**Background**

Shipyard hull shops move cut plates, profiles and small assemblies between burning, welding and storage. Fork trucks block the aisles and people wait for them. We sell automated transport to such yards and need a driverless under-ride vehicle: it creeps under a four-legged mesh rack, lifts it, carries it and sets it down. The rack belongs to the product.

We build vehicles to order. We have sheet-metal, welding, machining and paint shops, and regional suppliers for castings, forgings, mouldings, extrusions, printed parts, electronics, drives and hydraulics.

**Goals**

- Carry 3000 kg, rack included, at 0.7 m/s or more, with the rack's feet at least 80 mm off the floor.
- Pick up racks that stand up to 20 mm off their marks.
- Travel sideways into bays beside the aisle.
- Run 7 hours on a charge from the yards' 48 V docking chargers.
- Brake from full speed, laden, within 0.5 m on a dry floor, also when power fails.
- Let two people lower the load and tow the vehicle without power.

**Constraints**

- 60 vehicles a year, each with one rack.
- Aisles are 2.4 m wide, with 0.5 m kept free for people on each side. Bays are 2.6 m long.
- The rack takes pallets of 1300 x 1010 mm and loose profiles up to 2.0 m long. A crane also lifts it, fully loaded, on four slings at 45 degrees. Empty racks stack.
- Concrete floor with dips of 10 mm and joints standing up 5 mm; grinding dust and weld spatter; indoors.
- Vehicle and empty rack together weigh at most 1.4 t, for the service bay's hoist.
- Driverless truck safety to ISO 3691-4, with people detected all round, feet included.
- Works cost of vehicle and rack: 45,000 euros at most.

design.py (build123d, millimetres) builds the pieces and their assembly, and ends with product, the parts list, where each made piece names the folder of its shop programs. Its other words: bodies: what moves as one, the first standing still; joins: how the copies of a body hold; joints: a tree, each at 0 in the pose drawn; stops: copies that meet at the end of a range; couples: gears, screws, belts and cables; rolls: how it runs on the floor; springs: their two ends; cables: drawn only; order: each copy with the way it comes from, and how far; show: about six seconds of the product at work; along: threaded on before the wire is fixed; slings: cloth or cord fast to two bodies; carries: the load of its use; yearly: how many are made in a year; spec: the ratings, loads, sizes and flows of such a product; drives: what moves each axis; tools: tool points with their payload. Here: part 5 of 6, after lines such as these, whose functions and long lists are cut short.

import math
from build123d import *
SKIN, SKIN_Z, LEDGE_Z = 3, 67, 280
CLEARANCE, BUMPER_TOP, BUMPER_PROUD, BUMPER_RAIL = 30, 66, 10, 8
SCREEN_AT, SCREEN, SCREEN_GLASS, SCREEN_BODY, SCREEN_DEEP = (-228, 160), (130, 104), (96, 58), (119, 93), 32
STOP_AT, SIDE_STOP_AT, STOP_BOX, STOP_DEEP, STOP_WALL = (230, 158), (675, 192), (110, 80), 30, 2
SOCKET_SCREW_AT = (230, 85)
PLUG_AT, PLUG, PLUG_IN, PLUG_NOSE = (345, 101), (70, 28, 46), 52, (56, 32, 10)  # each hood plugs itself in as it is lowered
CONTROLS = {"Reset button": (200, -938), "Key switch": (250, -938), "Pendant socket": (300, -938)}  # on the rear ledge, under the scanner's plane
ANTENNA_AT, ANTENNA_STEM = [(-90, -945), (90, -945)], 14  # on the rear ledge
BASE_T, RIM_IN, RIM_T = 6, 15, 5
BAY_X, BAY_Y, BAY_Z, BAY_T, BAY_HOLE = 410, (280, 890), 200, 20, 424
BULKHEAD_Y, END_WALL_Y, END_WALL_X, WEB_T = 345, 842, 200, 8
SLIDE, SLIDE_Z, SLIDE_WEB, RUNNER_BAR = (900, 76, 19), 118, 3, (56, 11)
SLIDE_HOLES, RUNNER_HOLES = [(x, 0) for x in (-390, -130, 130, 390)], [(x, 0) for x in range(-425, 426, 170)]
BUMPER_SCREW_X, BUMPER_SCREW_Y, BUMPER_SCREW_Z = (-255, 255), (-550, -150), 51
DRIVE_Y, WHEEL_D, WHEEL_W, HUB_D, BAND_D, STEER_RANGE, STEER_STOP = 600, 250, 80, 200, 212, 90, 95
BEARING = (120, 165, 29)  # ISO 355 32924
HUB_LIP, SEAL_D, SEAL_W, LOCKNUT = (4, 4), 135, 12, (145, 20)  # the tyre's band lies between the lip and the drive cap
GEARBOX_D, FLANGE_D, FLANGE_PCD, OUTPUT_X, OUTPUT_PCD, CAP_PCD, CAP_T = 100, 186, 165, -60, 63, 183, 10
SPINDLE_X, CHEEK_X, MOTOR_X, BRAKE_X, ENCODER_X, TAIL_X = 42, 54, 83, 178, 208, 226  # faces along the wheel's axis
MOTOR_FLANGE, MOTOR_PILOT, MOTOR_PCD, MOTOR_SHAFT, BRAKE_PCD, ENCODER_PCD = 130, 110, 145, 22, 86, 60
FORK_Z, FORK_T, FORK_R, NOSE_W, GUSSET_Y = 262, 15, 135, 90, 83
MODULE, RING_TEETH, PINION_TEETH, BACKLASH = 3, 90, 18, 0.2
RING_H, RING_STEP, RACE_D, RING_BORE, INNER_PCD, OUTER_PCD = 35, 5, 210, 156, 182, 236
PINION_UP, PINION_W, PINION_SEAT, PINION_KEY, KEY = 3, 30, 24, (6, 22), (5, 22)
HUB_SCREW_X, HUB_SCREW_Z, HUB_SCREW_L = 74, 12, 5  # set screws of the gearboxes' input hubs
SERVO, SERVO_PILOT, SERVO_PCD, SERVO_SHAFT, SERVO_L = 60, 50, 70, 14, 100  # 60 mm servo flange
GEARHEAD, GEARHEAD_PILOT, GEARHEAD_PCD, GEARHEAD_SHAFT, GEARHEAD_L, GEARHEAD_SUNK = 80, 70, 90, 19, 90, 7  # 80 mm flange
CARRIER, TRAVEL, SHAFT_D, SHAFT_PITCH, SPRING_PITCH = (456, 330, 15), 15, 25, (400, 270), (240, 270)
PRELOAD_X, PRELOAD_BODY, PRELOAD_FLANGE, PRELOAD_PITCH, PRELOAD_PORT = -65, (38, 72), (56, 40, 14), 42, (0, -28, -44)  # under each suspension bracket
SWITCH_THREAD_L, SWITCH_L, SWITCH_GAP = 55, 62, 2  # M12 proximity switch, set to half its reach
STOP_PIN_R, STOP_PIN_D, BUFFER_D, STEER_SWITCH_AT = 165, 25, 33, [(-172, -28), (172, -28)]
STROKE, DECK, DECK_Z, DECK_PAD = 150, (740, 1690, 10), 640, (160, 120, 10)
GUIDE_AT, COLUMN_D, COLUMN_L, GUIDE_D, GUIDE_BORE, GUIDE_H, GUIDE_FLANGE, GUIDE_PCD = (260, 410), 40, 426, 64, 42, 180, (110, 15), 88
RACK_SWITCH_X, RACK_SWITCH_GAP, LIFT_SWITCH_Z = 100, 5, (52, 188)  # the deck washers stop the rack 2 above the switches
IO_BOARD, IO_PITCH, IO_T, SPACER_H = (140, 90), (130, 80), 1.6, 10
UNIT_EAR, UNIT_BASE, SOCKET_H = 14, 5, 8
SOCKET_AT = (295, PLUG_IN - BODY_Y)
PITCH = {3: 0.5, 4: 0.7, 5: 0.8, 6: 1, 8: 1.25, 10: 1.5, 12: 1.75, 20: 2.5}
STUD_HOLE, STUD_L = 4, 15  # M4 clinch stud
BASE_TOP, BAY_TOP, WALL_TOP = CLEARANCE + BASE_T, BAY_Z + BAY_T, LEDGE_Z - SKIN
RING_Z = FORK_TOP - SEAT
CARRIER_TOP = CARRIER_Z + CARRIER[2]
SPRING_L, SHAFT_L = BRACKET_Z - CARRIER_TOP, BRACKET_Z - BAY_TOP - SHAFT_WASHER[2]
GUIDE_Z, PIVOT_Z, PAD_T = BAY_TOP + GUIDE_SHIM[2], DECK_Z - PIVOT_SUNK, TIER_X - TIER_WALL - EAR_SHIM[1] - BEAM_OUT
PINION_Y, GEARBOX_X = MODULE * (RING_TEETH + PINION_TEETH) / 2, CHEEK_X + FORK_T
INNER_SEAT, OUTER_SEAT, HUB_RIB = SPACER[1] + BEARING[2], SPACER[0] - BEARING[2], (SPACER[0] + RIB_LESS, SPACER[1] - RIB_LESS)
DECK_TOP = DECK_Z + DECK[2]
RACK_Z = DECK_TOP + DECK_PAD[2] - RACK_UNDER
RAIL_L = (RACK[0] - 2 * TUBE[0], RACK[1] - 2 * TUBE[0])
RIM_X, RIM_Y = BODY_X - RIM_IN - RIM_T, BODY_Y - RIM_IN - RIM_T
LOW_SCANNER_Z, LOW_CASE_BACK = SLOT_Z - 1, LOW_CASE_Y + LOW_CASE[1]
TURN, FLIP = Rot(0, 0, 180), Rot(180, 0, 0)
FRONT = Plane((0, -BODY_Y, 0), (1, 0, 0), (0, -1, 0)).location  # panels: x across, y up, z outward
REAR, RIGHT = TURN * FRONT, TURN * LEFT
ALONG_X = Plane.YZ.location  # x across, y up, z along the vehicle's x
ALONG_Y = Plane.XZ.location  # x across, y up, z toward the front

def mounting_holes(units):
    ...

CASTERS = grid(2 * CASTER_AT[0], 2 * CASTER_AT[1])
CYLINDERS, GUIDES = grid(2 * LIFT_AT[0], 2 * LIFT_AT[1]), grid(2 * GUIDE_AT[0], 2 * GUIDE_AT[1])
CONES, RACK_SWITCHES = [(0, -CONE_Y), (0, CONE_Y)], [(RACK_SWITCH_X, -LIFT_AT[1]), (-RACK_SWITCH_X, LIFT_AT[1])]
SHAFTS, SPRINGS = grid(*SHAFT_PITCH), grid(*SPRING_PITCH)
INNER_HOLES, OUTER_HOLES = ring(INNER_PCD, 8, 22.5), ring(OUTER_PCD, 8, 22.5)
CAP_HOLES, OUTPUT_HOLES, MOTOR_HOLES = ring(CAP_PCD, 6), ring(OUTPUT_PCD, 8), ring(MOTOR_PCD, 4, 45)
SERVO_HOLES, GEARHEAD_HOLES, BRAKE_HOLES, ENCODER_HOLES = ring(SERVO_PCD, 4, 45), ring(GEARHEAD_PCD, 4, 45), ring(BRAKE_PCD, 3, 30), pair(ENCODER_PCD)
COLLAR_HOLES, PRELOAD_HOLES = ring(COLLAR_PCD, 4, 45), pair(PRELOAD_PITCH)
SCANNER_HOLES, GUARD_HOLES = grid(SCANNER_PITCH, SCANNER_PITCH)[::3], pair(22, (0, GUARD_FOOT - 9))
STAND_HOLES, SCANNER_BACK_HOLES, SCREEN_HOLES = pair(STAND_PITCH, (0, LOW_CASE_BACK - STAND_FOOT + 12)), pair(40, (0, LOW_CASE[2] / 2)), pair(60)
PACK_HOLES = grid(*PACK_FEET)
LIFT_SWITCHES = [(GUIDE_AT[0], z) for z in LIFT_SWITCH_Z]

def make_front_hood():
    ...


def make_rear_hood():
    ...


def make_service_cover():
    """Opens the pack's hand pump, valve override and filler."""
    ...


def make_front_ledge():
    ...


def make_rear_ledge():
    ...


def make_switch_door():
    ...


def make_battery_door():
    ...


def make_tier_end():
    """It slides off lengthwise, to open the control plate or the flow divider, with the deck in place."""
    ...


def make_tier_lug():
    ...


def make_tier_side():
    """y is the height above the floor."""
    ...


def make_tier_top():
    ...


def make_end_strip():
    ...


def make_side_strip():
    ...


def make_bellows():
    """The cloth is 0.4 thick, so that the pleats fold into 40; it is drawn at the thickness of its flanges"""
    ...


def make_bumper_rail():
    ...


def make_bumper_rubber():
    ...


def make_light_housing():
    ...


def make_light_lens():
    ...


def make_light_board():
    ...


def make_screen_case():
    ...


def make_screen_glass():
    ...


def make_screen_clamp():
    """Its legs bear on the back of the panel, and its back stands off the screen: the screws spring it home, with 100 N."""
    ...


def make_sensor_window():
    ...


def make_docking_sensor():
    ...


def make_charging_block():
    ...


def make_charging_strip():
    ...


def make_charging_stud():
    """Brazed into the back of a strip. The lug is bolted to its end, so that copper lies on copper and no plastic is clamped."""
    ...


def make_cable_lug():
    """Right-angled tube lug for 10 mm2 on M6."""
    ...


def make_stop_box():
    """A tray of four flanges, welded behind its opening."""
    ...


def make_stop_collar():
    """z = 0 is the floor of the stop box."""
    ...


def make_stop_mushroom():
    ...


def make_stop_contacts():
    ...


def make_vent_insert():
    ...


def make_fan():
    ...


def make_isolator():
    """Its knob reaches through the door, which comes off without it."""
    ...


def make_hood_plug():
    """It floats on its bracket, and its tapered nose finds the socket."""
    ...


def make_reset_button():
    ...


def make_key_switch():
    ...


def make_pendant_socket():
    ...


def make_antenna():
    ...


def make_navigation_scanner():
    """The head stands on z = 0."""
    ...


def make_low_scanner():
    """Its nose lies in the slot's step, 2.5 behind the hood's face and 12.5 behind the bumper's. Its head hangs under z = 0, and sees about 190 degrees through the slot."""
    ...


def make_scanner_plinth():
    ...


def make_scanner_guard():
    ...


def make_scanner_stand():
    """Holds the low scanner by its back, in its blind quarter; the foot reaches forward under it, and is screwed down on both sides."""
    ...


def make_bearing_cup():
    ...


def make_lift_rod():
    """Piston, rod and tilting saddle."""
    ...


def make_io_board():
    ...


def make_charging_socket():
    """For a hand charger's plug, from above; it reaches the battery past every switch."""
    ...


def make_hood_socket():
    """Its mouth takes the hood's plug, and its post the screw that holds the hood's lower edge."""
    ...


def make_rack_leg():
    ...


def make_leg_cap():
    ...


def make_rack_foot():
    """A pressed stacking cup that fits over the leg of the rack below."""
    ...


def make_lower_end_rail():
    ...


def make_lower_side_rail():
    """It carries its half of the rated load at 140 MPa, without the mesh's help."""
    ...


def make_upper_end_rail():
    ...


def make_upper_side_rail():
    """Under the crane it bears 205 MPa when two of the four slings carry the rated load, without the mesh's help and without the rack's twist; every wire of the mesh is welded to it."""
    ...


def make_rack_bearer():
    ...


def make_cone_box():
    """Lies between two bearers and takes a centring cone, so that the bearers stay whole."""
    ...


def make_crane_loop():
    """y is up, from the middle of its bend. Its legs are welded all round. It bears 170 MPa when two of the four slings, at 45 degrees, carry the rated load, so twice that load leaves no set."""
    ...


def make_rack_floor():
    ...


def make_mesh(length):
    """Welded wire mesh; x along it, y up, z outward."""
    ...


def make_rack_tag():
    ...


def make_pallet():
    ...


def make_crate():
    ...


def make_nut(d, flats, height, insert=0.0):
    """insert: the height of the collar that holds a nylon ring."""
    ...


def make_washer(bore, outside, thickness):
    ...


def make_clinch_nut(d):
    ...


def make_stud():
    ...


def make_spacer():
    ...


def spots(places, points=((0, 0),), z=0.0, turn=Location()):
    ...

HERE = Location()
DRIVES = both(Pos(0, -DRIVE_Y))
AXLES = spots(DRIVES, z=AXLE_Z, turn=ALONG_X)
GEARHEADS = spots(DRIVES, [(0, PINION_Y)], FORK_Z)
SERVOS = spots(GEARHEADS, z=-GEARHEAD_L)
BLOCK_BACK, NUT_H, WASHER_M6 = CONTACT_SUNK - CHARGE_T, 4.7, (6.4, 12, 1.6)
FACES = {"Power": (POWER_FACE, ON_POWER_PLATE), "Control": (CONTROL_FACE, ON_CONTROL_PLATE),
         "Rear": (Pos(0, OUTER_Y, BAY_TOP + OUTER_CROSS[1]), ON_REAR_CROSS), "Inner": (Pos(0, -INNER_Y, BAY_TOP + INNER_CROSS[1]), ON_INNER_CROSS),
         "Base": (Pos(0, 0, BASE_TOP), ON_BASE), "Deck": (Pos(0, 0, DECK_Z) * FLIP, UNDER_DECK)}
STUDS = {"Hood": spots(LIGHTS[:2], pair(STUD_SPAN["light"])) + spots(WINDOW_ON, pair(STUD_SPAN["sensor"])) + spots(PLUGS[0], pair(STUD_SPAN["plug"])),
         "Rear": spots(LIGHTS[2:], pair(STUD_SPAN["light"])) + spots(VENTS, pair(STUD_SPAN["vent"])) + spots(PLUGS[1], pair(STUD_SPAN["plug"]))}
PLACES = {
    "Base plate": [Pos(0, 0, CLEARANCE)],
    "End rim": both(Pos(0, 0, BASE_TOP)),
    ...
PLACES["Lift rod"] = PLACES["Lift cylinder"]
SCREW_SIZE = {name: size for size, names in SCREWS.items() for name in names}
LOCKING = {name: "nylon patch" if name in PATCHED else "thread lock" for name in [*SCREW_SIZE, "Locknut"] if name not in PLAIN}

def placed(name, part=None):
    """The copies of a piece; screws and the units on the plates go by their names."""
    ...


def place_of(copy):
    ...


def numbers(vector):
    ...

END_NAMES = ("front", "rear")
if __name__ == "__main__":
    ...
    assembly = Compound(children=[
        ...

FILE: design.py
        *placed("Converter"),  # Converter
        *placed("Main fuse"),  # Main fuse
        *placed("Fuse box"),  # Fuse box
        *placed("Charging socket", make_charging_socket()),  # Charging socket
        *placed("Hood socket", make_hood_socket()),  # Hood socket
        *placed("Brake chopper"),  # Brake chopper
        *placed("Motion monitor"),  # Motion monitor
        *placed("Inertial sensor"),  # Inertial sensor
        *placed("Contactor"),  # Contactor
        *placed("Fuse bar"),  # Fuse bar
        *placed("Bus bar"),  # Bus bar
        *placed("Precharge module"),  # Precharge module
        *placed("Navigation computer"),  # Navigation computer
        *placed("Safety controller"),  # Safety controller
        *placed("Safety module"),  # Safety module
        *placed("Flow divider"),  # Flow divider
        *placed("Wi-Fi client"),  # Wi-Fi client
        *placed("Draw-wire sensor"),  # Draw-wire sensor
        *placed("Speaker"),  # Speaker
        *placed("Deck junction box"),  # Deck junction box
        *placed("Unit screw"),  # Unit screw, nylon patch
        *placed("Junction box screw"),  # Junction box screw, nylon patch
        *placed("Board spacer", make_spacer()),  # Board spacer
        *placed("IO board", make_io_board()),  # IO board
        *placed("Board screw"),  # Board screw, nylon patch
        *placed("Front hood", make_front_hood()),  # Front hood
        *placed("Rear hood", make_rear_hood()),  # Rear hood
        *placed("Switch door", make_switch_door()),  # Switch door
        *placed("Battery door", make_battery_door()),  # Battery door
        *placed("Front ledge", make_front_ledge()),  # Front ledge
        *placed("Rear ledge", make_rear_ledge()),  # Rear ledge
        *placed("Ledge screw"),  # Ledge screw, thread lock
        *placed("Hood screw"),  # Hood screw, thread lock
        *placed("Door screw"),  # Door screw, thread lock
        *placed("Tier screw"),  # Tier screw, thread lock
        *placed("Tier end", make_tier_end()),  # Tier end
        *placed("Tier lug", make_tier_lug()),  # Tier lug
        *placed("Lug screw"),  # Lug screw, thread lock
        *placed("Tier side", make_tier_side()),  # Tier side
        *placed("Tier top", make_tier_top()),  # Tier top
        *placed("Bellows", make_bellows()),  # Bellows
        *placed("End strip", make_end_strip()),  # End strip
        *placed("Side strip", make_side_strip()),  # Side strip
        *placed("Bellows screw"),  # Bellows screw, thread lock
        *placed("Skirt screw"),  # Skirt screw, thread lock
        *placed("Bumper rail", make_bumper_rail()),  # Bumper rail
        *placed("Bumper rubber", make_bumper_rubber()),  # Bumper rubber
        *placed("Bumper screw"),  # Bumper screw, thread lock
        *placed("Hood stud", make_stud()),  # Hood stud
        *placed("Rear stud", make_stud()),  # Rear stud
        *placed("Hood stud nut", make_nut(4, 7, 3.2, 1.8)),  # Hood stud nut
        *placed("Rear stud nut", make_nut(4, 7, 3.2, 1.8)),  # Rear stud nut
        *placed("Light housing", make_light_housing()),  # Light housing
        *placed("Light lens", make_light_lens()),  # Light lens
        *placed("Light board", make_light_board()),  # Light board
        *placed("Light screw"),  # Light screw
        *placed("Touchscreen", make_screen_case()),  # Touchscreen
        *placed("Screen glass", make_screen_glass()),  # Screen glass
        *placed("Screen clamp", make_screen_clamp()),  # Screen clamp
        *placed("Screen screw"),  # Screen screw, nylon patch
        *placed("Sensor window", make_sensor_window()),  # Sensor window
        *placed("Docking sensor", make_docking_sensor()),  # Docking sensor
        *placed("Charging block", make_charging_block()),  # Charging block
        *placed("Charging strip", make_charging_strip()),  # Charging strip
        *placed("Charging stud", make_charging_stud()),  # Charging stud
        *placed("Block screw"),  # Block screw, thread lock
        *placed("Clinch nut", make_clinch_nut(5)),  # Clinch nut
        *placed("Contact screw"),  # Contact screw
        *placed("Terminal screw"),  # Terminal screw, thread lock
        *placed("Cable lug", make_cable_lug()),  # Cable lug
        *placed("Terminal washer", make_washer(*WASHER_M6)),  # Terminal washer
        *placed("Contact nut", make_nut(5, 8, NUT_H, 1.5)),  # Contact nut
        *placed("Stop box", make_stop_box()),  # Stop box
        *placed("Stop button", make_stop_collar()),  # Stop button
        *placed("Stop mushroom", make_stop_mushroom()),  # Stop mushroom
        *placed("Stop contacts", make_stop_contacts()),  # Stop contacts
        *placed("Vent insert", make_vent_insert()),  # Vent insert
        *placed("Fan", make_fan()),  # Fan
        *placed("Fan screw"),  # Fan screw
        *placed("Isolator", make_isolator()),  # Isolator
        *placed("Isolator screw"),  # Isolator screw, nylon patch
        *placed("Hood plug", make_hood_plug()),  # Hood plug
        *placed("Socket screw"),  # Socket screw, nylon patch
        *placed("Service cover", make_service_cover()),  # Service cover
        *placed("Cover nut", make_clinch_nut(5)),  # Cover nut
        *placed("Cover screw"),  # Cover screw, thread lock
        *placed("Reset button", make_reset_button()),  # Reset button
        *placed("Key switch", make_key_switch()),  # Key switch
        *placed("Pendant socket", make_pendant_socket()),  # Pendant socket
        *placed("Control nut", make_nut(22, 27, 6)),  # Control nut
        *placed("Antenna", make_antenna()),  # Antenna
        *placed("Antenna nut", make_nut(12, 18, 6)),  # Antenna nut
        *placed("Navigation scanner", make_navigation_scanner()),  # Navigation scanner
        *placed("Scanner plinth", make_scanner_plinth()),  # Scanner plinth
        *placed("Scanner screw"),  # Scanner screw, nylon patch
        *placed("Scanner guard", make_scanner_guard()),  # Scanner guard
        *placed("Guard screw"),  # Guard screw, thread lock
        *placed("Scanner stand", make_scanner_stand()),  # Scanner stand
        *placed("Stand screw"),  # Stand screw, thread lock
        *placed("Low scanner", make_low_scanner()),  # Low scanner
        *placed("Low scanner screw"),  # Low scanner screw, nylon patch
        *placed("Rack leg", make_rack_leg()),  # Rack leg
        *placed("Leg cap", make_leg_cap()),  # Leg cap
        *placed("Rack foot", make_rack_foot()),  # Rack foot
        *placed("Lower end rail", make_lower_end_rail()),  # Lower end rail
        *placed("Lower side rail", make_lower_side_rail()),  # Lower side rail
        *placed("Upper end rail", make_upper_end_rail()),  # Upper end rail
        *placed("Upper side rail", make_upper_side_rail()),  # Upper side rail
        *placed("Rack bearer", make_rack_bearer()),  # Rack bearer
        *placed("Cone box", make_cone_box()),  # Cone box
        *placed("Crane loop", make_crane_loop()),  # Crane loop
        *placed("Rack floor", make_rack_floor()),  # Rack floor
        *placed("End mesh", make_mesh(RAIL_L[0])),  # End mesh
        *placed("Side mesh", make_mesh(RAIL_L[1])),  # Side mesh
        *placed("Rack tag", make_rack_tag()),  # Rack tag
        *placed("Tag screw"),  # Tag screw, thread lock
        *placed("Pallet", make_pallet()),  # Pallet
        *placed("Crate", make_crate()),  # Crate
        *placed("Bearing cup", make_bearing_cup()),  # Bearing cup
        *placed("Lift rod", make_lift_rod()),  # Lift rod
    ])


# ---------------------------------------------------------------- product
def titled(name):
    return f"{name}, {LOCKING[name]}" if name in LOCKING else name


def every(*names):
    return [f"{titled(name)}-{k + 1}" for name in names for k in range(len(PLACES[name]))]


def share(k, parts, *names):
    """The k-th of so many equal shares of each piece's copies: those of one end, side or corner."""
    return [copy for name in names for n in [len(PLACES[name]) // parts] for copy in every(name)[k * n:(k + 1) * n]]


def made(material, finish, *names, **more):
    return {name: {"folder": name.lower().replace(" ", "_"), "material": material, "finish": finish, **more} for name in names}


def bought(what, material, finish, **parts):
    """parts: each piece of the unit (underscores for spaces), with its grams or its grams and threads."""
    listed = {titled(name.replace("_", " ")): v if isinstance(v, tuple) else (v, None) for name, v in parts.items()}
    return {name: {"bought": what, "material": material, "finish": finish, "grams": grams, **({"threads": threads} if threads else {})} for name, (grams, threads) in listed.items()}


def thread(d, z0, z1, at=((0, 0),), on=HERE, male=False, pitch=None):
    end = lambda x, y, z: numbers((on * Pos(x, y, z)).position)
    return [{"male": male, "d": d, "pitch": pitch or PITCH[d], "from": end(x, y, z0), "to": end(x, y, z1)} for x, y in at]


def unit(name, what, finish, grams, material="aluminium 6063-T6"):
    return {name: {"bought": what, "material": material, "finish": finish, "grams": grams}}


ORANGE, GREY, FRAME_GREY, BLACK = "#ff6c0a paint", "#b9bcc6 paint", "#2b2d30 paint", "#141416 paint"
S355, S235, DC01 = "structural steel S355", "mild steel S235", "steel DC01"
FRAME = ["Base plate", "End rim", "Side rim", "Bulkhead", "End wall", "Battery rail", "Isolator plate", "Bay plate", "Side beam", "Inner cross member",
         "Front cross member", "Rear cross member", "Housing pad", "Tier rest", "Ledger"]
RACK_STEEL = ["Rack leg", "Leg cap", "Lower end rail", "Lower side rail", "Upper end rail", "Upper side rail", "Rack bearer", "Cone box", "Crane loop", "Rack floor"]
CYLINDER = "double-acting hydraulic cylinder, bore 40, rod 28, stroke 150, 160 bar, with piloted load-holding valve, load port with one-way restrictor, rephasing bypass and tilting saddle"
PRELOAD = "single-acting hydraulic plunger cylinder, plunger 22, stroke 36, 160 bar, with bleed screw"
SWITCH_THREAD = thread(12, 0, SWITCH_THREAD_L, male=True, pitch=1)
BARREL_THREAD = thread(22, 0, -15, male=True, pitch=1)
SPINDLE_THREAD = (OUTER_SEAT - LOCKNUT[1] - 2, OUTER_SEAT + 1)

PIECES = {
    **made(S355, FRAME_GREY, *FRAME),
    **made(S235, FRAME_GREY, "Door ear", "Corner ear", "Battery drawer"),
    **made(S355, BLACK, "Deck plate", "Deck rib", "Deck cross rib"),
    **made(S355, "#5d6670 paint", "Fork top", "Fork cheek", "Fork gusset"),
    **made(S355, "zinc steel", "Carrier", "Suspension bracket", "Guide housing", "Slide bushing", "Column collar"),
    **made(S235, "#f2c200 paint", "Service prop"),
    **made(DC01, ORANGE, "Front hood", "Rear hood", "Front ledge", "Rear ledge", "Switch door", "Battery door", "Service cover", "Tier end", "Tier side"),
    **made(S235, ORANGE, "Scanner plinth", "Tier top", "Tier lug"),
    **made(DC01, BLACK, "Stop box"),
    **made(S235, BLACK, "Scanner guard", "Scanner stand", "Deck hatch"),
    **made(S235, "zinc steel", "Collar cover"),
    **made(S235, GREY, "End strip", "Side strip"),
    **made(DC01, "zinc steel", "Screen clamp", "Bracket shim", "Ear shim"),
    **made("stainless steel 304", "stainless steel", "Drip tray"),
    **made(S355, GREY, *RACK_STEEL),
    **made("aluminium 5052-H32", "aluminium", "Power plate", "Control plate", "Rack tag"),
    **made("steel C45", "blackened steel", "Wheel hub", "Drive cap", "Bearing spacer"),
    **made("steel C45", "blackened steel", "Wheel spindle", threads=thread(BEARING[0], *SPINDLE_THREAD, male=True, pitch=2)),
    **made("alloy steel 42CrMo4", "steel", "Steering pinion"),
    **made("hardened shaft steel", "chrome", "Suspension shaft", "Guide column"),
    **made("steel C45", "zinc steel", "Centring cone", "Deck washer"),
    **made("free-cutting steel 11SMnPb30", "zinc steel", "Spring sleeve", "Steering stop"),
    **made("spring steel", "#2456a8 paint", "Suspension spring"),
    **made("rubber NBR", "black rubber", "Deck pad"),
    **made("PA12", "#161618 plastic", "Light housing", "Fork cleat", "Bracket cleat"),
    **made("PA12", "#26262a plastic", "Vent insert"),
    **made("acrylic", "#4dff6e plastic", "Light lens"),
    **made("acrylic", "#33343c plastic", "Sensor window"),
    **made("acetal (POM)", "#1c1e26 plastic", "Charging block"),
    **made("copper", "silver", "Charging strip", "Charging stud"),
    **made("FR4", "green plastic", "IO board", "Light board"),
    **{titled(name): {"bought": size} for name, size in SCREW_SIZE.items()},
    **{titled(name): {"bought": SCREW_SIZE[name], "finish": ORANGE} for name in ("Hood screw", "Door screw", "Tier screw", "Ledge screw", "Lug screw", "Socket screw", "Cover screw")},
    **{titled(name): {"bought": SCREW_SIZE[name], "finish": "zinc steel"} for name in ("Block screw", "Contact screw", "Skirt screw", "Tag screw")},
    **{f"{key} stud": {"bought": f"STUD M4x{STUD_L}", "finish": ORANGE} for key in STUDS},
    **{f"{key} stud nut": {"bought": "ISO10511 M4"} for key in STUDS},
    **{name: {"bought": "ISO4035 M12x1"} for name in ("Steering switch nut", "Rack switch nut", "Lift switch nut", "Antenna nut")},
    "Contact nut": {"bought": "ISO7040 M5"}, "Terminal washer": {"bought": "ISO7089 M6"}, "Battery washer": {"bought": "ISO7089 M6"},
    "Clinch nut": {"bought": "CLINCH M5"}, "Cover nut": {"bought": "CLINCH M5"}, "Drawer nut": {"bought": "CLINCH M6"},
    **bought("right-angled tube cable lug 10 mm2, M6", "copper", "silver", Cable_lug=6),
    **bought("nylon P-clip for 4 mm cable", "PA6", "#1a1a1a plastic", Cable_clip=1),
    **bought("end washer 5.3 x 25 x 2", "steel", "zinc steel", Pinion_washer=7),
    **bought("wide washer ISO 7093 13 x 37 x 3", "steel", "zinc steel", Spring_washer=22),
    **bought("parallel key DIN 6885 A 5 x 5 x 22", "steel C45", "steel", Servo_key=4),
    **bought("parallel key DIN 6885 A 6 x 6 x 16", "steel C45", "steel", Brake_key=4),
    **bought("parallel key DIN 6885 A 6 x 6 x 22", "steel C45", "steel", Pinion_key=6),
    **bought("parallel key DIN 6885 A 6 x 6 x 28", "steel C45", "steel", Motor_key=7),

    "Brake circlip": {"bought": "circlip DIN 471 18 x 1.2", "material": "spring steel", "finish": "blackened steel", "grams": 1, "flexible": True},
    **bought("wide washer ISO 7093 8.4 x 24 x 2", "steel", "zinc steel", Column_washer=6),
    **bought("laminated peel shim 11 x 22, layers of 0.05, peeled to about 2", "stainless steel 304", "stainless steel", Guide_shim=4),
    **bought("spherical washer and conical seat DIN 6319 C 13 and D 14.2", "steel", "blackened steel", Shaft_washer=8, Shaft_seat=11),
    **bought("hexagon spacer M3 x 10", "brass", "brass", Board_spacer=(2, thread(3, 0, -5, male=True) + thread(3, SPACER_H, SPACER_H - 7))),
    **bought("ball-lock pin 6 x 55", "stainless steel 304", "stainless steel", Prop_pin=25),
    **bought("telescopic slide 900 x 76 x 19, full extension, 200 kg a pair", "steel", "zinc steel",
             Battery_slide=3700, Slide_runner=(1400, thread(4, SLIDE[2], SLIDE[2] - RUNNER_BAR[1], RUNNER_HOLES))),
    **bought("open grommet 45 x 6", "rubber EPDM", "black rubber", Grommet=8),
    **bought("polyurethane buffer sleeve 25 x 33 x 51", "TPU", "#d8a020 plastic", Stop_buffer=25),
    **bought("twin-wheel swivel caster 150 mm, 1500 kg, sealed ball bearings", "steel", "zinc steel", Caster_plate=2900, Caster_fork=2400),
    **bought("twin-wheel swivel caster 150 mm, 1500 kg, sealed ball bearings", "steel", "#2c2c2e plastic", Caster_wheels=5200),
    **bought("press-on polyurethane tyre on steel band, 250 x 80 x 200", "TPU", "#c98a2b plastic", Tyre=1300),
    **bought("press-on polyurethane tyre on steel band, 250 x 80 x 200", "steel", "steel", Tyre_band=2400),
    **bought("wing screw DIN 316 M8 x 10", "steel", "zinc steel", Prop_screw=(20, thread(8, 0, -10, male=True))),
    **bought("tapered roller bearing 32924, 120 x 165 x 29", "bearing steel 100Cr6", "steel", Bearing_cone=1150, Bearing_cup=620),
    **bought("radial shaft lip seal 135 x 165 x 12", "rubber NBR", "black rubber", Hub_seal=140),
    **bought("slotted locknut KML 24, M120 x 2", "steel", "steel", Locknut=(780, thread(BEARING[0], 0, LOCKNUT[1], pitch=2))),
    **bought("planetary wheel gearbox 50:1, 250 N m rated, 450 N m peak, with floating output flange", "steel", "#3b3f45 paint", Wheel_gearbox=(4400, thread(8, MOTOR_X, GEARBOX_X, MOTOR_HOLES)),
             Gearbox_output=(2700, thread(8, OUTPUT_X, OUTPUT_X + 16, OUTPUT_HOLES)), Gearbox_input=(350, thread(4, MOTOR_SHAFT / 2, 20, [(0, HUB_SCREW_X)], ALONG_Y))),
    **bought("brushless servo motor 48 V 1.5 kW 3000 rpm 4.8 N m, 130 flange, with keyed second shaft end", "steel", BLACK,
             Traction_motor_stator=(5200, thread(5, BRAKE_X, BRAKE_X - 10, BRAKE_HOLES)), Traction_motor_rotor=2300),
    **bought("spring-applied brake 24 V 20 W, 4 N m, with hand release and keyed hub, bore 18", "steel", "zinc steel", Wheel_brake=(1200, thread(4, ENCODER_X, ENCODER_X - 9, ENCODER_HOLES)), Brake_hub=140),
    **bought("hollow-shaft safety encoder 5 V, sine and cosine, 2048 lines, PL d", "aluminium 6061-T6", "aluminium", Wheel_encoder=110),
    **bought("planetary gearbox 40:1, 80 flange, 110 N m, 2.5 kN on its shaft", "steel", "aluminium",
             Steering_gearhead=(1500, thread(6, 0, -14, GEARHEAD_HOLES) + thread(5, -GEARHEAD_L, 16 - GEARHEAD_L, SERVO_HOLES)),
             Gearhead_output=(700, thread(5, FORK_T + PINION_UP + PINION_SEAT - 0.5, FORK_T + PINION_UP + PINION_SEAT - 13.5)), Gearhead_input=(100, thread(4, -SERVO_SHAFT / 2, -13, [(0, HUB_SCREW_Z - GEARHEAD_L)], ALONG_Y))),
    **bought("brushless servo motor 48 V 400 W 3000 rpm 1.27 N m, 60 flange, with multi-turn absolute safety encoder", "steel", BLACK,
             Steering_motor_stator=900, Steering_motor_rotor=400, Steering_encoder=120),
    **bought("sealed four-point slewing ring bearing 156 x 276 x 40, 90 teeth of module 3", "alloy steel 42CrMo4", "steel",
             Slewing_ring_inner=3900, Slewing_ring_gear=(5800, thread(12, RING_H, RING_H - 24, OUTER_HOLES))),
    **bought("PTFE-lined plain bush ISO 3547 25 x 28 x 25, 140 MPa", "steel", "steel", Shaft_bush=23),
    **bought("PTFE-lined plain bush ISO 3547 40 x 44 x 40, 140 MPa", "steel", "steel", Guide_bush=80),
    **bought("press-in rod wiper 25 x 35 x 5", "rubber NBR", "black rubber", Shaft_wiper=6),
    **bought("press-in rod wiper 40 x 50 x 5", "rubber NBR", "black rubber", Guide_wiper=9),
    **bought("sealed maintenance-free spherical plain bearing GE 20, 20 x 35 x 16", "bearing steel 100Cr6", "steel", Pivot_ring=35, Pivot_ball=27),
    **bought(PRELOAD, "steel", "#23427a paint", Preload_cylinder=(560, thread(6, 0, 1 - PRELOAD_FLANGE[2], PRELOAD_HOLES))),
    **bought(PRELOAD, "steel", "chrome", Preload_plunger=190),
    **bought("inductive proximity switch M12, 24 V, reach 4 mm", "brass", "nickel", Steering_limit_switch=(25, SWITCH_THREAD), Lift_limit_switch=(25, SWITCH_THREAD)),
    **bought("inductive proximity switch M12, 24 V, reach 8 mm", "brass", "nickel", Rack_switch=(25, SWITCH_THREAD)),
    **bought(CYLINDER, "steel", "#23427a paint", Lift_cylinder=4700),
    **bought(CYLINDER, "steel", "chrome", Lift_rod=(1500, thread(12, DECK_Z - BAY_TOP, DECK_Z - BAY_TOP - 26))),
    **bought("hydraulic power pack 48 V 1.5 kW, 6 L/min, 100 bar relief, hand pump, 4/2 valve 24 V with manual override, flow limited to 3 L/min when lowering", "steel", "#30343a paint",
             Power_pack=(14500, thread(6, 0, 12, PACK_HOLES))),
    **bought("LiFePO4 battery 48 V 120 Ah with BMS, protection and thermistors", "steel", "#2f6b45 paint", Battery=70000),
    **unit("Traction drive", "servo drive 48 V, 50 A, 100 A peak, CANopen, with safe torque off", "#30343a paint", 1300),
    **unit("Steering drive", "servo drive 48 V, 15 A, 30 A peak, CANopen, with safe torque off", "#30343a paint", 450),
    **unit("Converter", "isolated DC-DC converter 48 V to 24 V, 300 W, fused", "aluminium", 650),
    **unit("Main fuse", "fuse holder 80 V: 200 A main fuse, 50 A for the charging socket", "#1a1a1a plastic", 220, "PBT-GF30 V0"),
    **unit("Fuse box", "fuse box 80 V on a 200 A bar: 80 A charging, 10 A converter and 2 A slow precharge fuse", "#1a1a1a plastic", 260, "PBT-GF30 V0"),
    **unit("Charging socket", "two-pole charging socket 80 V 50 A", "#8a8d92 plastic", 180, "PC V0"),
    **bought("socket of a blind-mate docking connector, 12 modules, to 70 A", "PA6-GF30 V0", "#5d6670 plastic",
             Hood_socket=(520, thread(5, PLUG_IN - SKIN, PLUG_IN - SKIN - 12, [(SOCKET_SCREW_AT[0] - SOCKET_AT[0], SOCKET_SCREW_AT[1] - BASE_TOP)], ALONG_Y))),
    **bought("floating plug of a blind-mate docking connector, 12 modules, to 70 A", "PA6-GF30 V0", "#5d6670 plastic", Hood_plug=240),
    **unit("Brake chopper", "brake chopper 60 V with resistor, 200 W, 2 kW for 2 s", "aluminium", 600),
    **unit("Motion monitor", "safe motion monitor 24 V, four axes, with safe outputs for torque off and two brakes", "#f2c200 plastic", 420, "PC-ABS V0"),
    **unit("Contactor", "DC contactor 200 A, coil 24 V, with mirror contact", "#1a1a1a plastic", 430, "PBT-GF30 V0"),
    **unit("Fuse bar", "covered plus bar 250 A with bolted 80 V fuses: 2 x 80 A, 60 A, 3 x 30 A, 5 A", "#a02820 plastic", 560, "PBT-GF30 V0"),
    **unit("Bus bar", "covered minus bar 250 A, 9 terminals", "#1a1a1a plastic", 420, "PBT-GF30 V0"),
    **unit("Precharge module", "precharge resistor 22 ohm 50 W with forcibly guided relay, coil 24 V", "#c8a040 paint", 90),
    **unit("Inertial sensor", "inertial sensor 24 V, CAN", "#c05018 paint", 60),
    **unit("Navigation computer", "fanless navigation computer 24 V 25 W", "aluminium", 1400),
    **unit("Safety controller", "safety controller 24 V, two channels", "#f2c200 plastic", 500, "PC-ABS V0"),
    **unit("Safety module", "safety input module 24 V, two channels", "#f2c200 plastic", 260, "PC-ABS V0"),
    **unit("Wi-Fi client", "Wi-Fi client 24 V with outside antennas", "#3a6ea5 paint", 220),
    **unit("Flow divider", "four-section gear flow divider and combiner with levelling valves, G1/4", "aluminium", 2400),
    **unit("Draw-wire sensor", "draw-wire position encoder 24 V, 300 mm", "aluminium", 280),
    **unit("Deck junction box", "sensor junction box, two ports", "#1a1a1a plastic", 60, "PA6-GF30"),
    **unit("Speaker", "voice sounder 24 V 5 W", "#1a1a1a plastic", 250, "ABS"),
    **bought("pleated bellows skirt of coated polyester fabric, 1640 x 690", "fabric", "#15161a fabric", Bellows=4200),
    **bought("safety edge bumper on its rail, 24 V, two channels", "aluminium 6063-T6", "aluminium",
             Bumper_rail=(1900, thread(5, RIM_Y + RIM_T, RIM_Y + RIM_T + BUMPER_RAIL, [(x, BUMPER_SCREW_Z) for x in BUMPER_SCREW_X], ALONG_Y)
                          + [t for s in (-1, 1) for t in thread(5, s * (RIM_X + RIM_T), s * (RIM_X + RIM_T + BUMPER_RAIL), [(y, BUMPER_SCREW_Z) for y in BUMPER_SCREW_Y], ALONG_X)])),
    **bought("safety edge bumper on its rail, 24 V, two channels", "rubber EPDM", "black rubber", Bumper_rubber=1200),
    **bought("touchscreen 4.3 inch, 24 V 4 W", "ABS", "#34363e plastic", Touchscreen=(240, thread(4, -SCREEN_DEEP, 10 - SCREEN_DEEP, SCREEN_HOLES))),
    **bought("touchscreen 4.3 inch, 24 V 4 W", "glass", "#6f8fe0 plastic", Screen_glass=30),
    **bought("photoelectric docking sensor 24 V, two receivers", "ABS", "#1a1a1a plastic", Docking_sensor=160),
    **bought("emergency stop button 22 mm, 40 mm head", "PA6", "#f5d020 plastic", Stop_button=(25, thread(22, 0, -18, male=True, pitch=1))),
    **bought("emergency stop button 22 mm, 40 mm head", "PA6", "#e01820 plastic", Stop_mushroom=15),
    **bought("contact block with ring nut for a stop button, 2 NC, 24 V", "PA6", "#1a1a1a plastic", Stop_contacts=(35, thread(22, -STOP_WALL, -20, pitch=1))),
    **bought("fan 40 x 10 with filter, 24 V 1.5 W", "PBT-GF30", "#1a1a1a plastic", Fan=18),
    **bought("rotary battery isolator switch 48 V 250 A", "PA6-GF30 V0", "#1a1a1a plastic", Isolator=260),
    **bought("flush reset push button 22 mm, 24 V", "PA6", "#2456a8 plastic", Reset_button=(30, BARREL_THREAD)),
    **bought("key switch 22 mm, 24 V: automatic, manual, brake release", "brass", "nickel", Key_switch=(70, BARREL_THREAD)),
    **bought("panel socket 22 mm, 12 poles, for a hand pendant with enabling switch", "brass", "nickel", Pendant_socket=(45, BARREL_THREAD)),
    **bought("ring nut M22 x 1", "PA6", "#1a1a1a plastic", Control_nut=(2, thread(22, 0, 6, pitch=1))),
    **bought("Wi-Fi puck antenna", "ASA", "#1a1a1a plastic", Antenna=(50, thread(12, 0, -ANTENNA_STEM, male=True, pitch=1))),
    **bought("safety laser scanner 270 degrees with measuring data for navigation, 24 V 4 W", "PC", "#0e0f12 plastic", Navigation_scanner=(280, thread(4, 0, -12, SCANNER_HOLES))),
    **bought("safety laser scanner 270 degrees, 24 V 4 W", "PC", "#0e0f12 plastic",
             Low_scanner=(260, thread(4, -LOW_CASE_BACK, 10 - LOW_CASE_BACK, SCANNER_BACK_HOLES, ALONG_Y))),
    **bought("pressed stacking foot 80 x 80 for 50 mm tube", S235, GREY, Rack_foot=400),
    **bought("welded wire mesh 50 x 50 x 4, 1200 x 200", S235, GREY, End_mesh=1050),
    **bought("welded wire mesh 50 x 50 x 4, 2200 x 200", S235, GREY, Side_mesh=1930),
    "Pallet": {"bought": "timber pallet 1300 x 1010", "material": "pine", "finish": "pine", "grams": 22000, "prop": True},
    "Crate": {"bought": "parts crate 1120 x 760", "material": "HDPE", "finish": "#17171a plastic", "grams": 6000, "prop": True},
}
for name, threads in {"Carrier": thread(12, 0, CARRIER[2], STEER_SWITCH_AT, pitch=1), "Bulkhead": thread(12, 0, WEB_T, LIFT_SWITCHES, pitch=1),
                      "Deck plate": thread(12, 0, DECK[2], RACK_SWITCHES, pitch=1)}.items():
    PIECES[name]["threads"] = threads

ENDS = list(enumerate(END_NAMES))
CORNERS = list(enumerate(("front left", "front right", "rear left", "rear right")))
BODIES = {"chassis": every("Base plate")}
for k, end in ENDS:
    BODIES[f"{end} carrier"] = share(k, 2, "Carrier", "Slide bushing", "Shaft bush", "Shaft wiper", "Bushing screw", "Steering stop", "Stop buffer", "Stop pin screw", "Steering limit switch", "Steering switch nut",
                                     "Spring sleeve", "Spring washer", "Spring bolt", "Preload plunger", "Slewing ring gear", "Outer ring screw")
    BODIES[f"{end} fork"] = share(k, 2, "Fork top", "Fork cheek", "Fork gusset", "Fork cleat", "Fork cleat screw", "Slewing ring inner", "Inner ring screw", "Wheel spindle", "Bearing spacer", "Bearing cone", "Locknut", "Wheel gearbox",
                                  "Gearbox screw", "Traction motor stator", "Motor screw", "Wheel brake", "Brake screw", "Wheel encoder", "Encoder screw",
                                  "Steering gearhead", "Gearhead screw", "Steering motor stator", "Steering encoder", "Servo screw")
    BODIES[f"{end} wheel"] = share(k, 2, "Wheel hub", "Tyre band", "Tyre", "Bearing cup", "Hub seal", "Drive cap", "Cap screw", "Gearbox output", "Output screw")
    BODIES[f"{end} traction rotor"] = share(k, 2, "Traction motor rotor", "Motor key", "Gearbox input", "Motor set screw", "Brake key", "Brake hub", "Brake circlip")
    BODIES[f"{end} pinion"] = share(k, 2, "Gearhead output", "Steering pinion", "Pinion key", "Pinion washer", "Pinion screw")
    BODIES[f"{end} steering rotor"] = share(k, 2, "Steering motor rotor", "Servo key", "Gearhead input", "Servo set screw")
for k, corner in CORNERS:
    BODIES[f"{corner} caster"], BODIES[f"{corner} caster wheel"] = share(k, 4, "Caster fork"), share(k, 4, "Caster wheels")
BODIES["deck"] = (every("Deck plate", "Deck rib", "Deck cross rib", "Column collar", "Collar cover", "Collar screw", "Pivot ring", "Pivot ball", "Guide column", "Column washer", "Column screw",
                        "Lift rod", "Rod screw", "Deck pad", "Centring cone", "Cone screw", "Rack switch",
                        "Rack switch nut", "Wire anchor", "Deck junction box", "Junction box screw", "Deck washer", "Deck hatch", "Hatch screw", "Bellows", "Skirt screw")
                  + share(1, 2, "End strip", "Side strip"))
BODIES["rack"] = every(*RACK_STEEL, "Rack foot", "End mesh", "Side mesh", "Rack tag", "Tag screw", "Pallet", "Crate")


def nearest(copy, others, count=1):
    return sorted(others, key=lambda other: (place_of(other).position - place_of(copy).position).length)[:count]


def joined(how, copies, others, count=1):
    """Joins each copy to the nearest of the others."""
    return [[copy, other, how] for copy in copies for other in nearest(copy, others, count)]


def paired(how, first, second):
    return [[a, b, how] for a, b in zip(every(first), every(second))]


# Welds are MAG fillets, stitched on the covers and dressed flush outside. The charging studs are silver-brazed by torch.
JOINS = [
    *joined("weld", every("End rim", "Side rim", "Bulkhead", "End wall", "Battery rail", "Isolator plate"), every("Base plate")), *joined("weld", every("Isolator plate"), every("Bulkhead")),
    *joined("weld", every("Bulkhead", "End wall", "Inner cross member", "Front cross member", "Rear cross member", "Corner ear", "Tier rest"), every("Bay plate")),
    *joined("weld", every("Bay plate", "Inner cross member", "Front cross member", "Rear cross member"), every("Side beam"), 2),
    *joined("weld", every("Door ear", "Housing pad", "Ledger"), every("Side beam")),
    *joined("weld", every("Fork cheek", "Fork gusset"), every("Fork top")), *joined("weld", every("Fork gusset"), every("Fork cheek")),
    *joined("weld", every("Deck rib", "Deck cross rib"), every("Deck plate")), *joined("weld", every("Deck cross rib"), every("Deck rib"), 2),
    *joined("weld", ["Front ledge-1", *share(0, 2, "Stop box")], every("Front hood")), *joined("weld", ["Rear ledge-1", *share(1, 2, "Stop box")], every("Rear hood")),
    *joined("weld", every("Tier side"), every("Tier top")), *[[lug, end, "weld"] for k, end in enumerate(every("Tier end")) for lug in share(k, 2, "Tier lug")],
    *joined("weld", every("Lower end rail", "Lower side rail", "Upper end rail", "Upper side rail"), every("Rack leg"), 2),
    *joined("weld", every("Leg cap", "Rack foot"), every("Rack leg")), *joined("weld", every("Rack bearer"), every("Lower side rail"), 2),
    *joined("weld", every("Rack floor"), every("Lower side rail", "Lower end rail"), 4),
    *joined("weld", every("Cone box"), every("Rack bearer"), 2), *joined("weld", every("Crane loop"), every("Upper side rail")), *joined("weld", every("Lower side rail"), every("Lower end rail"), 2),
    *paired("weld", "End mesh", "Lower end rail"), *paired("weld", "End mesh", "Upper end rail"),
    *paired("weld", "Side mesh", "Lower side rail"), *paired("weld", "Side mesh", "Upper side rail"),
    *paired("press", "Tyre band", "Wheel hub"), *joined("press", every("Bearing cup", "Hub seal"), every("Wheel hub")), *paired("press", "Pivot ring", "Column collar"),
    *joined("press", every("Guide bush", "Guide wiper"), every("Guide housing")), *joined("press", every("Shaft bush", "Shaft wiper"), every("Slide bushing")),
    *paired("press", "Stop buffer", "Steering stop"), *paired("solder", "Charging stud", "Charging strip"),
    *joined("press", every("Hood stud", "Clinch nut"), every("Front hood")), *joined("press", every("Rear stud", "Cover nut"), every("Rear hood")), *joined("press", every("Drawer nut"), every("Battery drawer")),
    *joined("snap", every("Grommet"), every("Side beam")), *paired("snap", "Prop pin", "Service prop"), *paired("snap", "Brake circlip", "Traction motor rotor"),
    *paired("glue", "Light lens", "Light housing"), *paired("glue", "Sensor window", "Front hood"), *joined("glue", every("Deck pad"), every("Deck plate")),
    *joined("glue", every("Ear shim"), every("Door ear", "Corner ear", "Housing pad")), *joined("rests", every("Preload plunger"), every("Carrier")),
    *paired("rests", "Pallet", "Rack floor"), *paired("rests", "Crate", "Pallet"),
]


def joint(name, kind, on, moves, place, **more):
    return {"name": name, "type": kind, "on": on, "moves": moves, "at": numbers(place.position), "axis": numbers(Plane(place).z_dir), **more}


JOINTS, COUPLES, DRIVEN, ENDS_OF_TRAVEL = [], [], [], []
for k, end in ENDS:
    n, fork, rolling = k + 1, f"{end} fork", AXLES[0] if k == 0 else AXLES[1] * FLIP
    JOINTS += [joint(f"{end} suspension", "slide", "chassis", f"{end} carrier", DRIVES[k] * Pos(*SHAFTS[0], CARRIER_TOP), range=[-TRAVEL, TRAVEL]),
               joint(f"{end} steer", "hinge", f"{end} carrier", fork, DRIVES[k] * Pos(0, 0, RING_Z + RING_H / 2), range=[-STEER_RANGE, STEER_RANGE]),
               joint(f"{end} wheel", "hinge", fork, f"{end} wheel", rolling),
               joint(f"{end} traction rotor", "hinge", fork, f"{end} traction rotor", rolling),
               joint(f"{end} pinion", "hinge", fork, f"{end} pinion", GEARHEADS[k]),
               joint(f"{end} steering rotor", "hinge", fork, f"{end} steering rotor", SERVOS[k])]
    COUPLES += [{"follows": f"{end} traction rotor", "drive": f"{end} wheel", "ratio": 50, "between": [f"Gearbox input-{n}", f"Gearbox output-{n}"], "unit": True},
                {"follows": f"{end} pinion", "drive": f"{end} steer", "ratio": RING_TEETH / PINION_TEETH, "between": [f"Steering pinion-{n}", f"Slewing ring gear-{n}"]},
                {"follows": f"{end} steering rotor", "drive": f"{end} pinion", "ratio": 40, "between": [f"Gearhead input-{n}", f"Gearhead output-{n}"], "unit": True}]
    DRIVEN += [{"joint": f"{end} wheel", "by": [f"Traction motor stator-{n}", f"Traction motor rotor-{n}"], "rated": 215, "peak": 430, "speed": 360, "brake": True},
               {"joint": f"{end} steer", "by": [f"Steering motor stator-{n}", f"Steering motor rotor-{n}"], "rated": 150, "peak": 300, "speed": 45, "brake": False}]
    ENDS_OF_TRAVEL += [{"joint": f"{end} suspension", "at": at, "between": [f"{piece}-{4 * n}", f"Suspension bracket-{2 * n - 1}"]} for at, piece in ((TRAVEL, "Spring sleeve"), (-TRAVEL, "Spring washer"))]
for k, corner in CORNERS:
    JOINTS += [joint(f"{corner} swivel", "hinge", "chassis", f"{corner} caster", Pos(*CASTERS[k], BAY_Z - 30)),
               joint(f"{corner} caster wheel", "hinge", f"{corner} caster", f"{corner} caster wheel", PLACES["Caster wheels"][k])]
# The rack only lies on the pads and cones. Its slide is how far the deck sinks under it once its feet are on the floor
# Buttons, switches, the battery's slides and the columns' spherical bearings work as sold, and have no joint of their own here
JOINTS += [joint("lift", "slide", "chassis", "deck", Pos(*GUIDES[0], GUIDE_Z + GUIDE_H / 2), range=[-STROKE, 0]),
           joint("rack", "slide", "deck", "rack", Pos(*CONES[0], DECK_TOP), range=[0, STROKE - RACK_Z], loose=True)]
# Four cylinders lift together, at 70 bar and at the relief less the divider's loss, and their holding valves are the brake; one is named for all
DRIVEN += [{"joint": "lift", "by": ["Lift cylinder-1", "Lift rod-1"], "rated": 35000, "peak": 45000, "speed": 20, "brake": True}]
ENDS_OF_TRAVEL += [{"joint": "lift", "at": at, "between": ["Lift rod-1", "Lift cylinder-1"]} for at in (-STROKE, 0)]

UP, DOWN = (0, 0, 1), (0, 0, -1)


def put(copies, way=UP, travel=400):
    return [{"put": list(copies), "from": numbers(way), "travel": travel}]


def along_axis(copies, travel=150, sign=1):
    """Screws, nuts and the like, each from its own +z; those that come from one side go in one step."""
    ways = {}
    for copy in copies:
        ways.setdefault(tuple(numbers(Plane(place_of(copy)).z_dir * sign)), []).append(copy)
    return [step for way, some in ways.items() for step in put(some, way, travel)]


def outward(copies, travel=200):
    """From the side of the vehicle on which each lies."""
    return [step for s in (-1, 1) for step in put([c for c in copies if s * place_of(c).position.X > 0], (s, 0, 0), travel)]


def group(name, steps, way=UP, travel=800):
    return [{"group": name, "steps": steps}, *put([f"@{name}"], way, travel)]


def drive_unit(k, end):
    of = lambda *names: share(k, 2, *names)
    motor_side, wheel_side = Plane(AXLES[k]).z_dir, -Plane(AXLES[k]).z_dir
    cones, cups = of("Bearing cone"), of("Bearing cup")
    hub = [*put(of("Wheel hub")), *put(of("Tyre band", "Tyre"), wheel_side), *put([cups[0], cones[0]], motor_side),
           *put(of("Bearing spacer"), wheel_side), *put([cups[1], cones[1]], wheel_side), *put(of("Hub seal"), motor_side)]
    wheel = [*put(of("Wheel spindle")), *group(f"{end} hub", hub, wheel_side), *put(of("Locknut"), wheel_side)]
    return [*put(of("Fork top")), *put(of("Fork cheek"), DOWN), *put(of("Fork gusset"), motor_side),
            *group(f"{end} wheel", wheel, wheel_side), *put(of("Wheel gearbox", "Gearbox output", "Gearbox input"), motor_side), *along_axis(of("Gearbox screw")),
            *put(of("Drive cap"), wheel_side), *along_axis(of("Cap screw", "Output screw")),
            *group(f"{end} motor", put(of("Traction motor stator", "Traction motor rotor")) + along_axis(of("Motor key", "Brake key")), motor_side), *along_axis(of("Motor screw", "Motor set screw")),
            *put(of("Wheel brake", "Brake hub"), motor_side), *along_axis(of("Brake screw", "Brake circlip")), *put(of("Wheel encoder"), motor_side), *along_axis(of("Encoder screw")),
            *put(of("Steering gearhead", "Gearhead output", "Gearhead input"), DOWN), *along_axis(of("Gearhead screw")),
            *group(f"{end} servo", put(of("Steering motor stator", "Steering motor rotor", "Steering encoder")) + along_axis(of("Servo key")), DOWN), *along_axis(of("Servo screw", "Servo set screw")),
            *along_axis(of("Pinion key")), *put(of("Steering pinion")), *put(of("Pinion washer")), *along_axis(of("Pinion screw")),
            *put(of("Fork cleat")), *along_axis(of("Fork cleat screw")), *put(of("Slewing ring inner", "Slewing ring gear")), *along_axis(of("Inner ring screw"))]


def lined(k, parts, housing, bush, wiper):
    """A guide gets its bushes, and then its wipers, from both ends."""
    return put(share(k, parts, housing)) + along_axis(share(k, parts, bush)) + along_axis(share(k, parts, wiper))


def column(k):
    of = lambda *names: share(k, 4, *names)
    collar = group(f"collar {k + 1}", put(of("Column collar")) + put(of("Pivot ring", "Pivot ball")))
    return [*put(of("Guide column")), *collar, *put(of("Column washer")), *along_axis(of("Column screw"))]


def carrier(k):
    of = lambda *names: share(k, 2, *names)
    pins = [step for pin, buffer in zip(of("Steering stop"), of("Stop buffer")) for step in group(f"buffered {pin.lower()}", put([pin]) + put([buffer]), DOWN)]
    bushings = [step for n in range(4 * k, 4 * k + 4) for step in group(f"suspension guide {n + 1}", lined(n, 8, "Slide bushing", "Shaft bush", "Shaft wiper"))]
    return [*put(of("Carrier")), *bushings, *along_axis(of("Bushing screw")), *pins,
            *along_axis(of("Stop pin screw")), *put(of("Steering limit switch")), *put(of("Steering switch nut"))]


def hood(k, name, studs):
    of = lambda *names: share(k, 2, *names)
    inside = Plane((FRONT, REAR)[k]).z_dir * -1
    lights = [step for n in (2 * k + 1, 2 * k + 2) for step in group(f"light bar {n}", [
        *put([f"Light housing-{n}"]), *put([f"Light lens-{n}"], -inside), *put([f"Light board-{n}"], inside), *along_axis(share(n - 1, 4, "Light screw"))], inside)]
    welded = [*put(every(f"{name} hood")), *along_axis(of("Stop box"), sign=-1), *put(every(f"{name} ledge")), *along_axis(every(f"{studs} stud"), sign=-1)]
    buttons = [*[step for a, b in zip(of("Stop button"), of("Stop mushroom")) for step in put([a, b], Plane(place_of(a)).z_dir)], *along_axis(of("Stop contacts"), sign=-1)]
    scanning = [*put(of("Navigation scanner"), DOWN), *put(of("Scanner plinth")), *along_axis(of("Scanner screw")), *put(of("Scanner guard")), *along_axis(of("Guard screw"))]
    if k == 0:
        strips = [step for n in (0, 1) for step in group(f"contact {n + 1}", put(share(n, 2, "Charging strip")) + along_axis(share(n, 2, "Charging stud")), -inside)]
        charging = [*put(every("Charging block")), *strips,
                    *[step for name in ("Contact screw", "Contact nut", "Cable lug", "Terminal washer", "Terminal screw") for step in along_axis(every(name))]]
        own = [*put(every("Clinch nut"), inside), *put(every("Sensor window"), inside), *put(every("Docking sensor"), inside),
               *put(every("Touchscreen", "Screen glass"), -inside), *put(every("Screen clamp"), inside), *along_axis(every("Screen screw")),
               *group("charging plate", charging, -inside), *along_axis(every("Block screw"))]
    else:
        own = [*along_axis(every("Vent insert"), sign=-1), *along_axis(every("Fan")), *along_axis(every("Fan screw")), *put(every("Antenna", *CONTROLS)), *along_axis(every("Antenna nut", "Control nut")),
               *along_axis(every("Cover nut")), *along_axis(every("Service cover")), *along_axis(every("Cover screw"))]
    return welded + lights + own + put(of("Hood plug"), inside) + along_axis(every(f"{studs} stud nut")) + buttons + scanning


def fitted(face):
    """The units of one mounting face, and their screws."""
    place, units = FACES[face]
    points = spots(place, mounting_holes(units), UNIT_BASE)
    return put(every(*units)) + along_axis([c for c in every("Unit screw") if any((place_of(c).position - p.position).length < 0.01 for p in points)])


def plate(k, face, way, room=150):
    of = lambda *names: share(k, 2, *names)
    steps = [*put(every(f"{face} plate")), *fitted(face), *put(of("Board spacer")), *put(of("IO board")), *along_axis(of("Board screw"))]
    return group(f"{face.lower()} plate", steps, way) + along_axis(of("Plate screw"), room)


def bellows_clamp(k, screws):
    """The lower or the upper strips, and the screws that draw them to the plate behind."""
    away = lambda copy: Vector(*tuple(place_of(copy).position)[:2]).normalized()
    return [step for copy in share(k, 2, "End strip", "Side strip") for step in put([copy], away(copy))] + along_axis(every(screws))


ORDER = [
    *put(every("Base plate")), *put(every("End rim")), *put(every("Side rim")), *put(every("Bulkhead", "End wall", "Battery rail")), *put(every("Isolator plate")),
    *put(every("Bay plate")), *put(every("Side beam")), *put(every("Inner cross member", "Front cross member", "Rear cross member")),
    *put(every("Ledger", "Tier rest")), *outward(every("Door ear", "Corner ear", "Housing pad")),
    *along_axis(every("Ear shim", "Grommet")),
    *[step for k, _ in CORNERS for step in put(share(k, 4, "Caster plate", "Caster fork", "Caster wheels"), DOWN)], *along_axis(every("Caster screw")),
    *put(every("Guide shim")), *[step for k, _ in CORNERS for step in group(f"guide {k + 1}", lined(k, 4, "Guide housing", "Guide bush", "Guide wiper"))], *along_axis(every("Guide screw")),
    *[step for k, _ in CORNERS for step in put(share(k, 4, "Lift cylinder", "Lift rod"))], *along_axis(every("Cylinder screw")),
    *[{"put": [copy], "path": [numbers(Plane(place_of(copy)).z_dir * out), [0, 0, sum(LIFT_SWITCH_Z) / 2 - place_of(copy).position.Z], [400, 0, 0]]}
      for name, out in (("Lift limit switch", 60), ("Lift switch nut", 35)) for copy in every(name)],
    # The shafts go in through the carrier's bushings, which place them and tilt their washers, and are tightened after that, to 80 N m
    *put(every("Shaft seat")), *put(every("Shaft washer")),
    *[step for k, end in ENDS for step in group(f"{end} carrier", carrier(k))], *put(every("Suspension shaft")), *along_axis(every("Shaft foot screw"), 250),
    *[step for k, end in ENDS for step in group(f"{end} drive unit", drive_unit(k, end), DOWN)], *along_axis(every("Outer ring screw")),
    *[step for k, _ in CORNERS for step in put(share(k, 4, "Preload cylinder", "Preload plunger"))],
    *put(every("Spring sleeve")), *put(every("Suspension spring", "Bracket shim")), *put(every("Suspension bracket")), *along_axis(every("Shaft top screw", "Bracket screw", "Preload screw")),
    *put(every("Spring washer")), *along_axis(every("Spring bolt")),
    *put(every("Bracket cleat", "Cable clip")), *along_axis(every("Bracket cleat screw", "Clip screw")),
    *[step for k, _ in ENDS for step in put(share(k, 2, "Battery slide", "Slide runner"), (1, 0, 0), 1000)], *along_axis(every("Slide screw")),
    *fitted("Rear"), *fitted("Inner"), *plate(0, "Power", UP),
    *group("upper tier", [*put(every("Tier top")), *put(every("Tier side"), DOWN), *put(every("Bellows")), *bellows_clamp(0, "Bellows screw")]), *along_axis(every("Tier screw")),
    # The columns stand in their bushes before the deck comes; it is then screwed to their collars and to the rods where they stand, in the lowered position
    *[step for k, _ in CORNERS for step in group(f"column {k + 1}", column(k))],
    *group("deck", [*put(every("Deck plate")), *put(every("Deck rib"), DOWN), *put(every("Deck cross rib"), DOWN),
                    *put(every("Deck pad", "Centring cone")), *along_axis(every("Cone screw", "Wire anchor", "Rack switch")),
                    *along_axis(every("Rack switch nut")), *put(every("Deck junction box"), DOWN), *along_axis(every("Junction box screw"))]),
    *put(every("Collar cover", "Deck washer")), *along_axis(every("Collar screw", "Rod screw")),
    *bellows_clamp(1, "Skirt screw"), *put(every("Deck hatch")), *along_axis(every("Hatch screw")),
    # All that follows comes off with the deck in place. The hatch opens the power plate; the rest under the deck is reached with the deck propped and the bellows let down.
    *[{"put": every(name), "path": [[0, 0, 31], [0, 300, 0]]} for name in ("Drip tray", "Power pack")], *along_axis(every("Pack screw")),
    *plate(1, "Control", (0, -1, 0), 60),
    *[step for k, end in ENDS for step in group(f"{end} low scanner", [*put(share(k, 2, "Scanner stand")), *put(share(k, 2, "Low scanner")), *along_axis(share(k, 2, "Low scanner screw"))])],
    *along_axis(every("Stand screw"), 450),
    *[step for k, _ in ENDS for step in put(share(k, 2, "Bumper rail", "Bumper rubber"), (0, 2 * k - 1, 0), 1000)], *along_axis(every("Bumper screw"), 40),
    *fitted("Base"), *along_axis(every("Isolator")), *along_axis(every("Isolator screw")),
    *[step for k, end in ENDS for step in group(f"{end} tier end", put(share(k, 2, "Tier end")) + put(share(k, 2, "Tier lug")), (0, 2 * k - 1, 0))], *along_axis(every("Lug screw")),
    *[step for k, _ in ENDS for step in [{"group": f"prop {k + 1}", "steps": put(share(k, 2, "Service prop")) + along_axis(share(k, 2, "Prop pin"))},
                                         {"put": [f"@prop {k + 1}"], "path": [[0, 0, 40], [800 * k - 400, 0, 0]]}]], *along_axis(every("Prop screw"), 80),
    *group("battery drawer", put(every("Battery drawer")) + along_axis(every("Drawer nut")), (1, 0, 0), 1000), *along_axis(every("Runner screw", "Tongue screw")),
    *put(every("Battery"), (1, 0, 0), 1000), *put(every("Battery washer")), *along_axis(every("Battery screw")),
    *group("front hood", hood(0, "Front", "Hood")), *group("rear hood", hood(1, "Rear", "Rear")), *along_axis(every("Hood screw", "Ledge screw", "Socket screw")),
    *put(every("Switch door"), (-1, 0, 0)), *put(every("Battery door"), (1, 0, 0)), *along_axis(every("Door screw")),
    *group("rack", [*put(every("Lower side rail")), *put(every("Rack bearer")), *put(every("Cone box")), *put(every("Rack leg"), UP, 1000), *put(every("Lower end rail"), UP, 500), *put(every("Rack floor")),
                    *put(every("End mesh", "Side mesh")), *put(every("Upper end rail")), *put(every("Upper side rail")), *put(every("Leg cap")), *put(every("Rack foot"), DOWN),
                    *along_axis(every("Rack tag", "Crane loop")), *along_axis(every("Tag screw"))], UP, 1000),
    *put(every("Pallet")), *put(every("Crate")),
]


def steered(angle):
    return {f"{end} steer": angle for _, end in ENDS} | {f"{corner} swivel": angle for _, corner in CORNERS}


product = {
    "name": "Under-ride lifting AGV (transport robot) with mesh rack",
    "yearly": 60,
    "pieces": PIECES,
    "bodies": BODIES,
    "joins": JOINS,
    "joints": JOINTS,
    "stops": ENDS_OF_TRAVEL,
    "couples": COUPLES,
    "drives": DRIVEN,
    "tools": [{"on": "Deck plate-1", "at": [0, 0, DECK_TOP], "payload_kg": 3000}],
    "rolls": {"along": [0, -1, 0], "wheels": [[f"{end} wheel", f"Tyre-{k + 1}"] for k, end in ENDS] + [[f"{corner} caster wheel", f"Caster wheels-{k + 1}"] for k, corner in CORNERS]},
    "slings": [["Bellows-1", "chassis", "deck"]],
    "springs": [{"copy": copy, "from": [f"{end} carrier", numbers(place_of(copy).position)], "to": ["chassis", numbers(place_of(copy).position + Vector(0, 0, SPRING_L))]}
                for k, end in ENDS for copy in share(k, 2, "Suspension spring")],
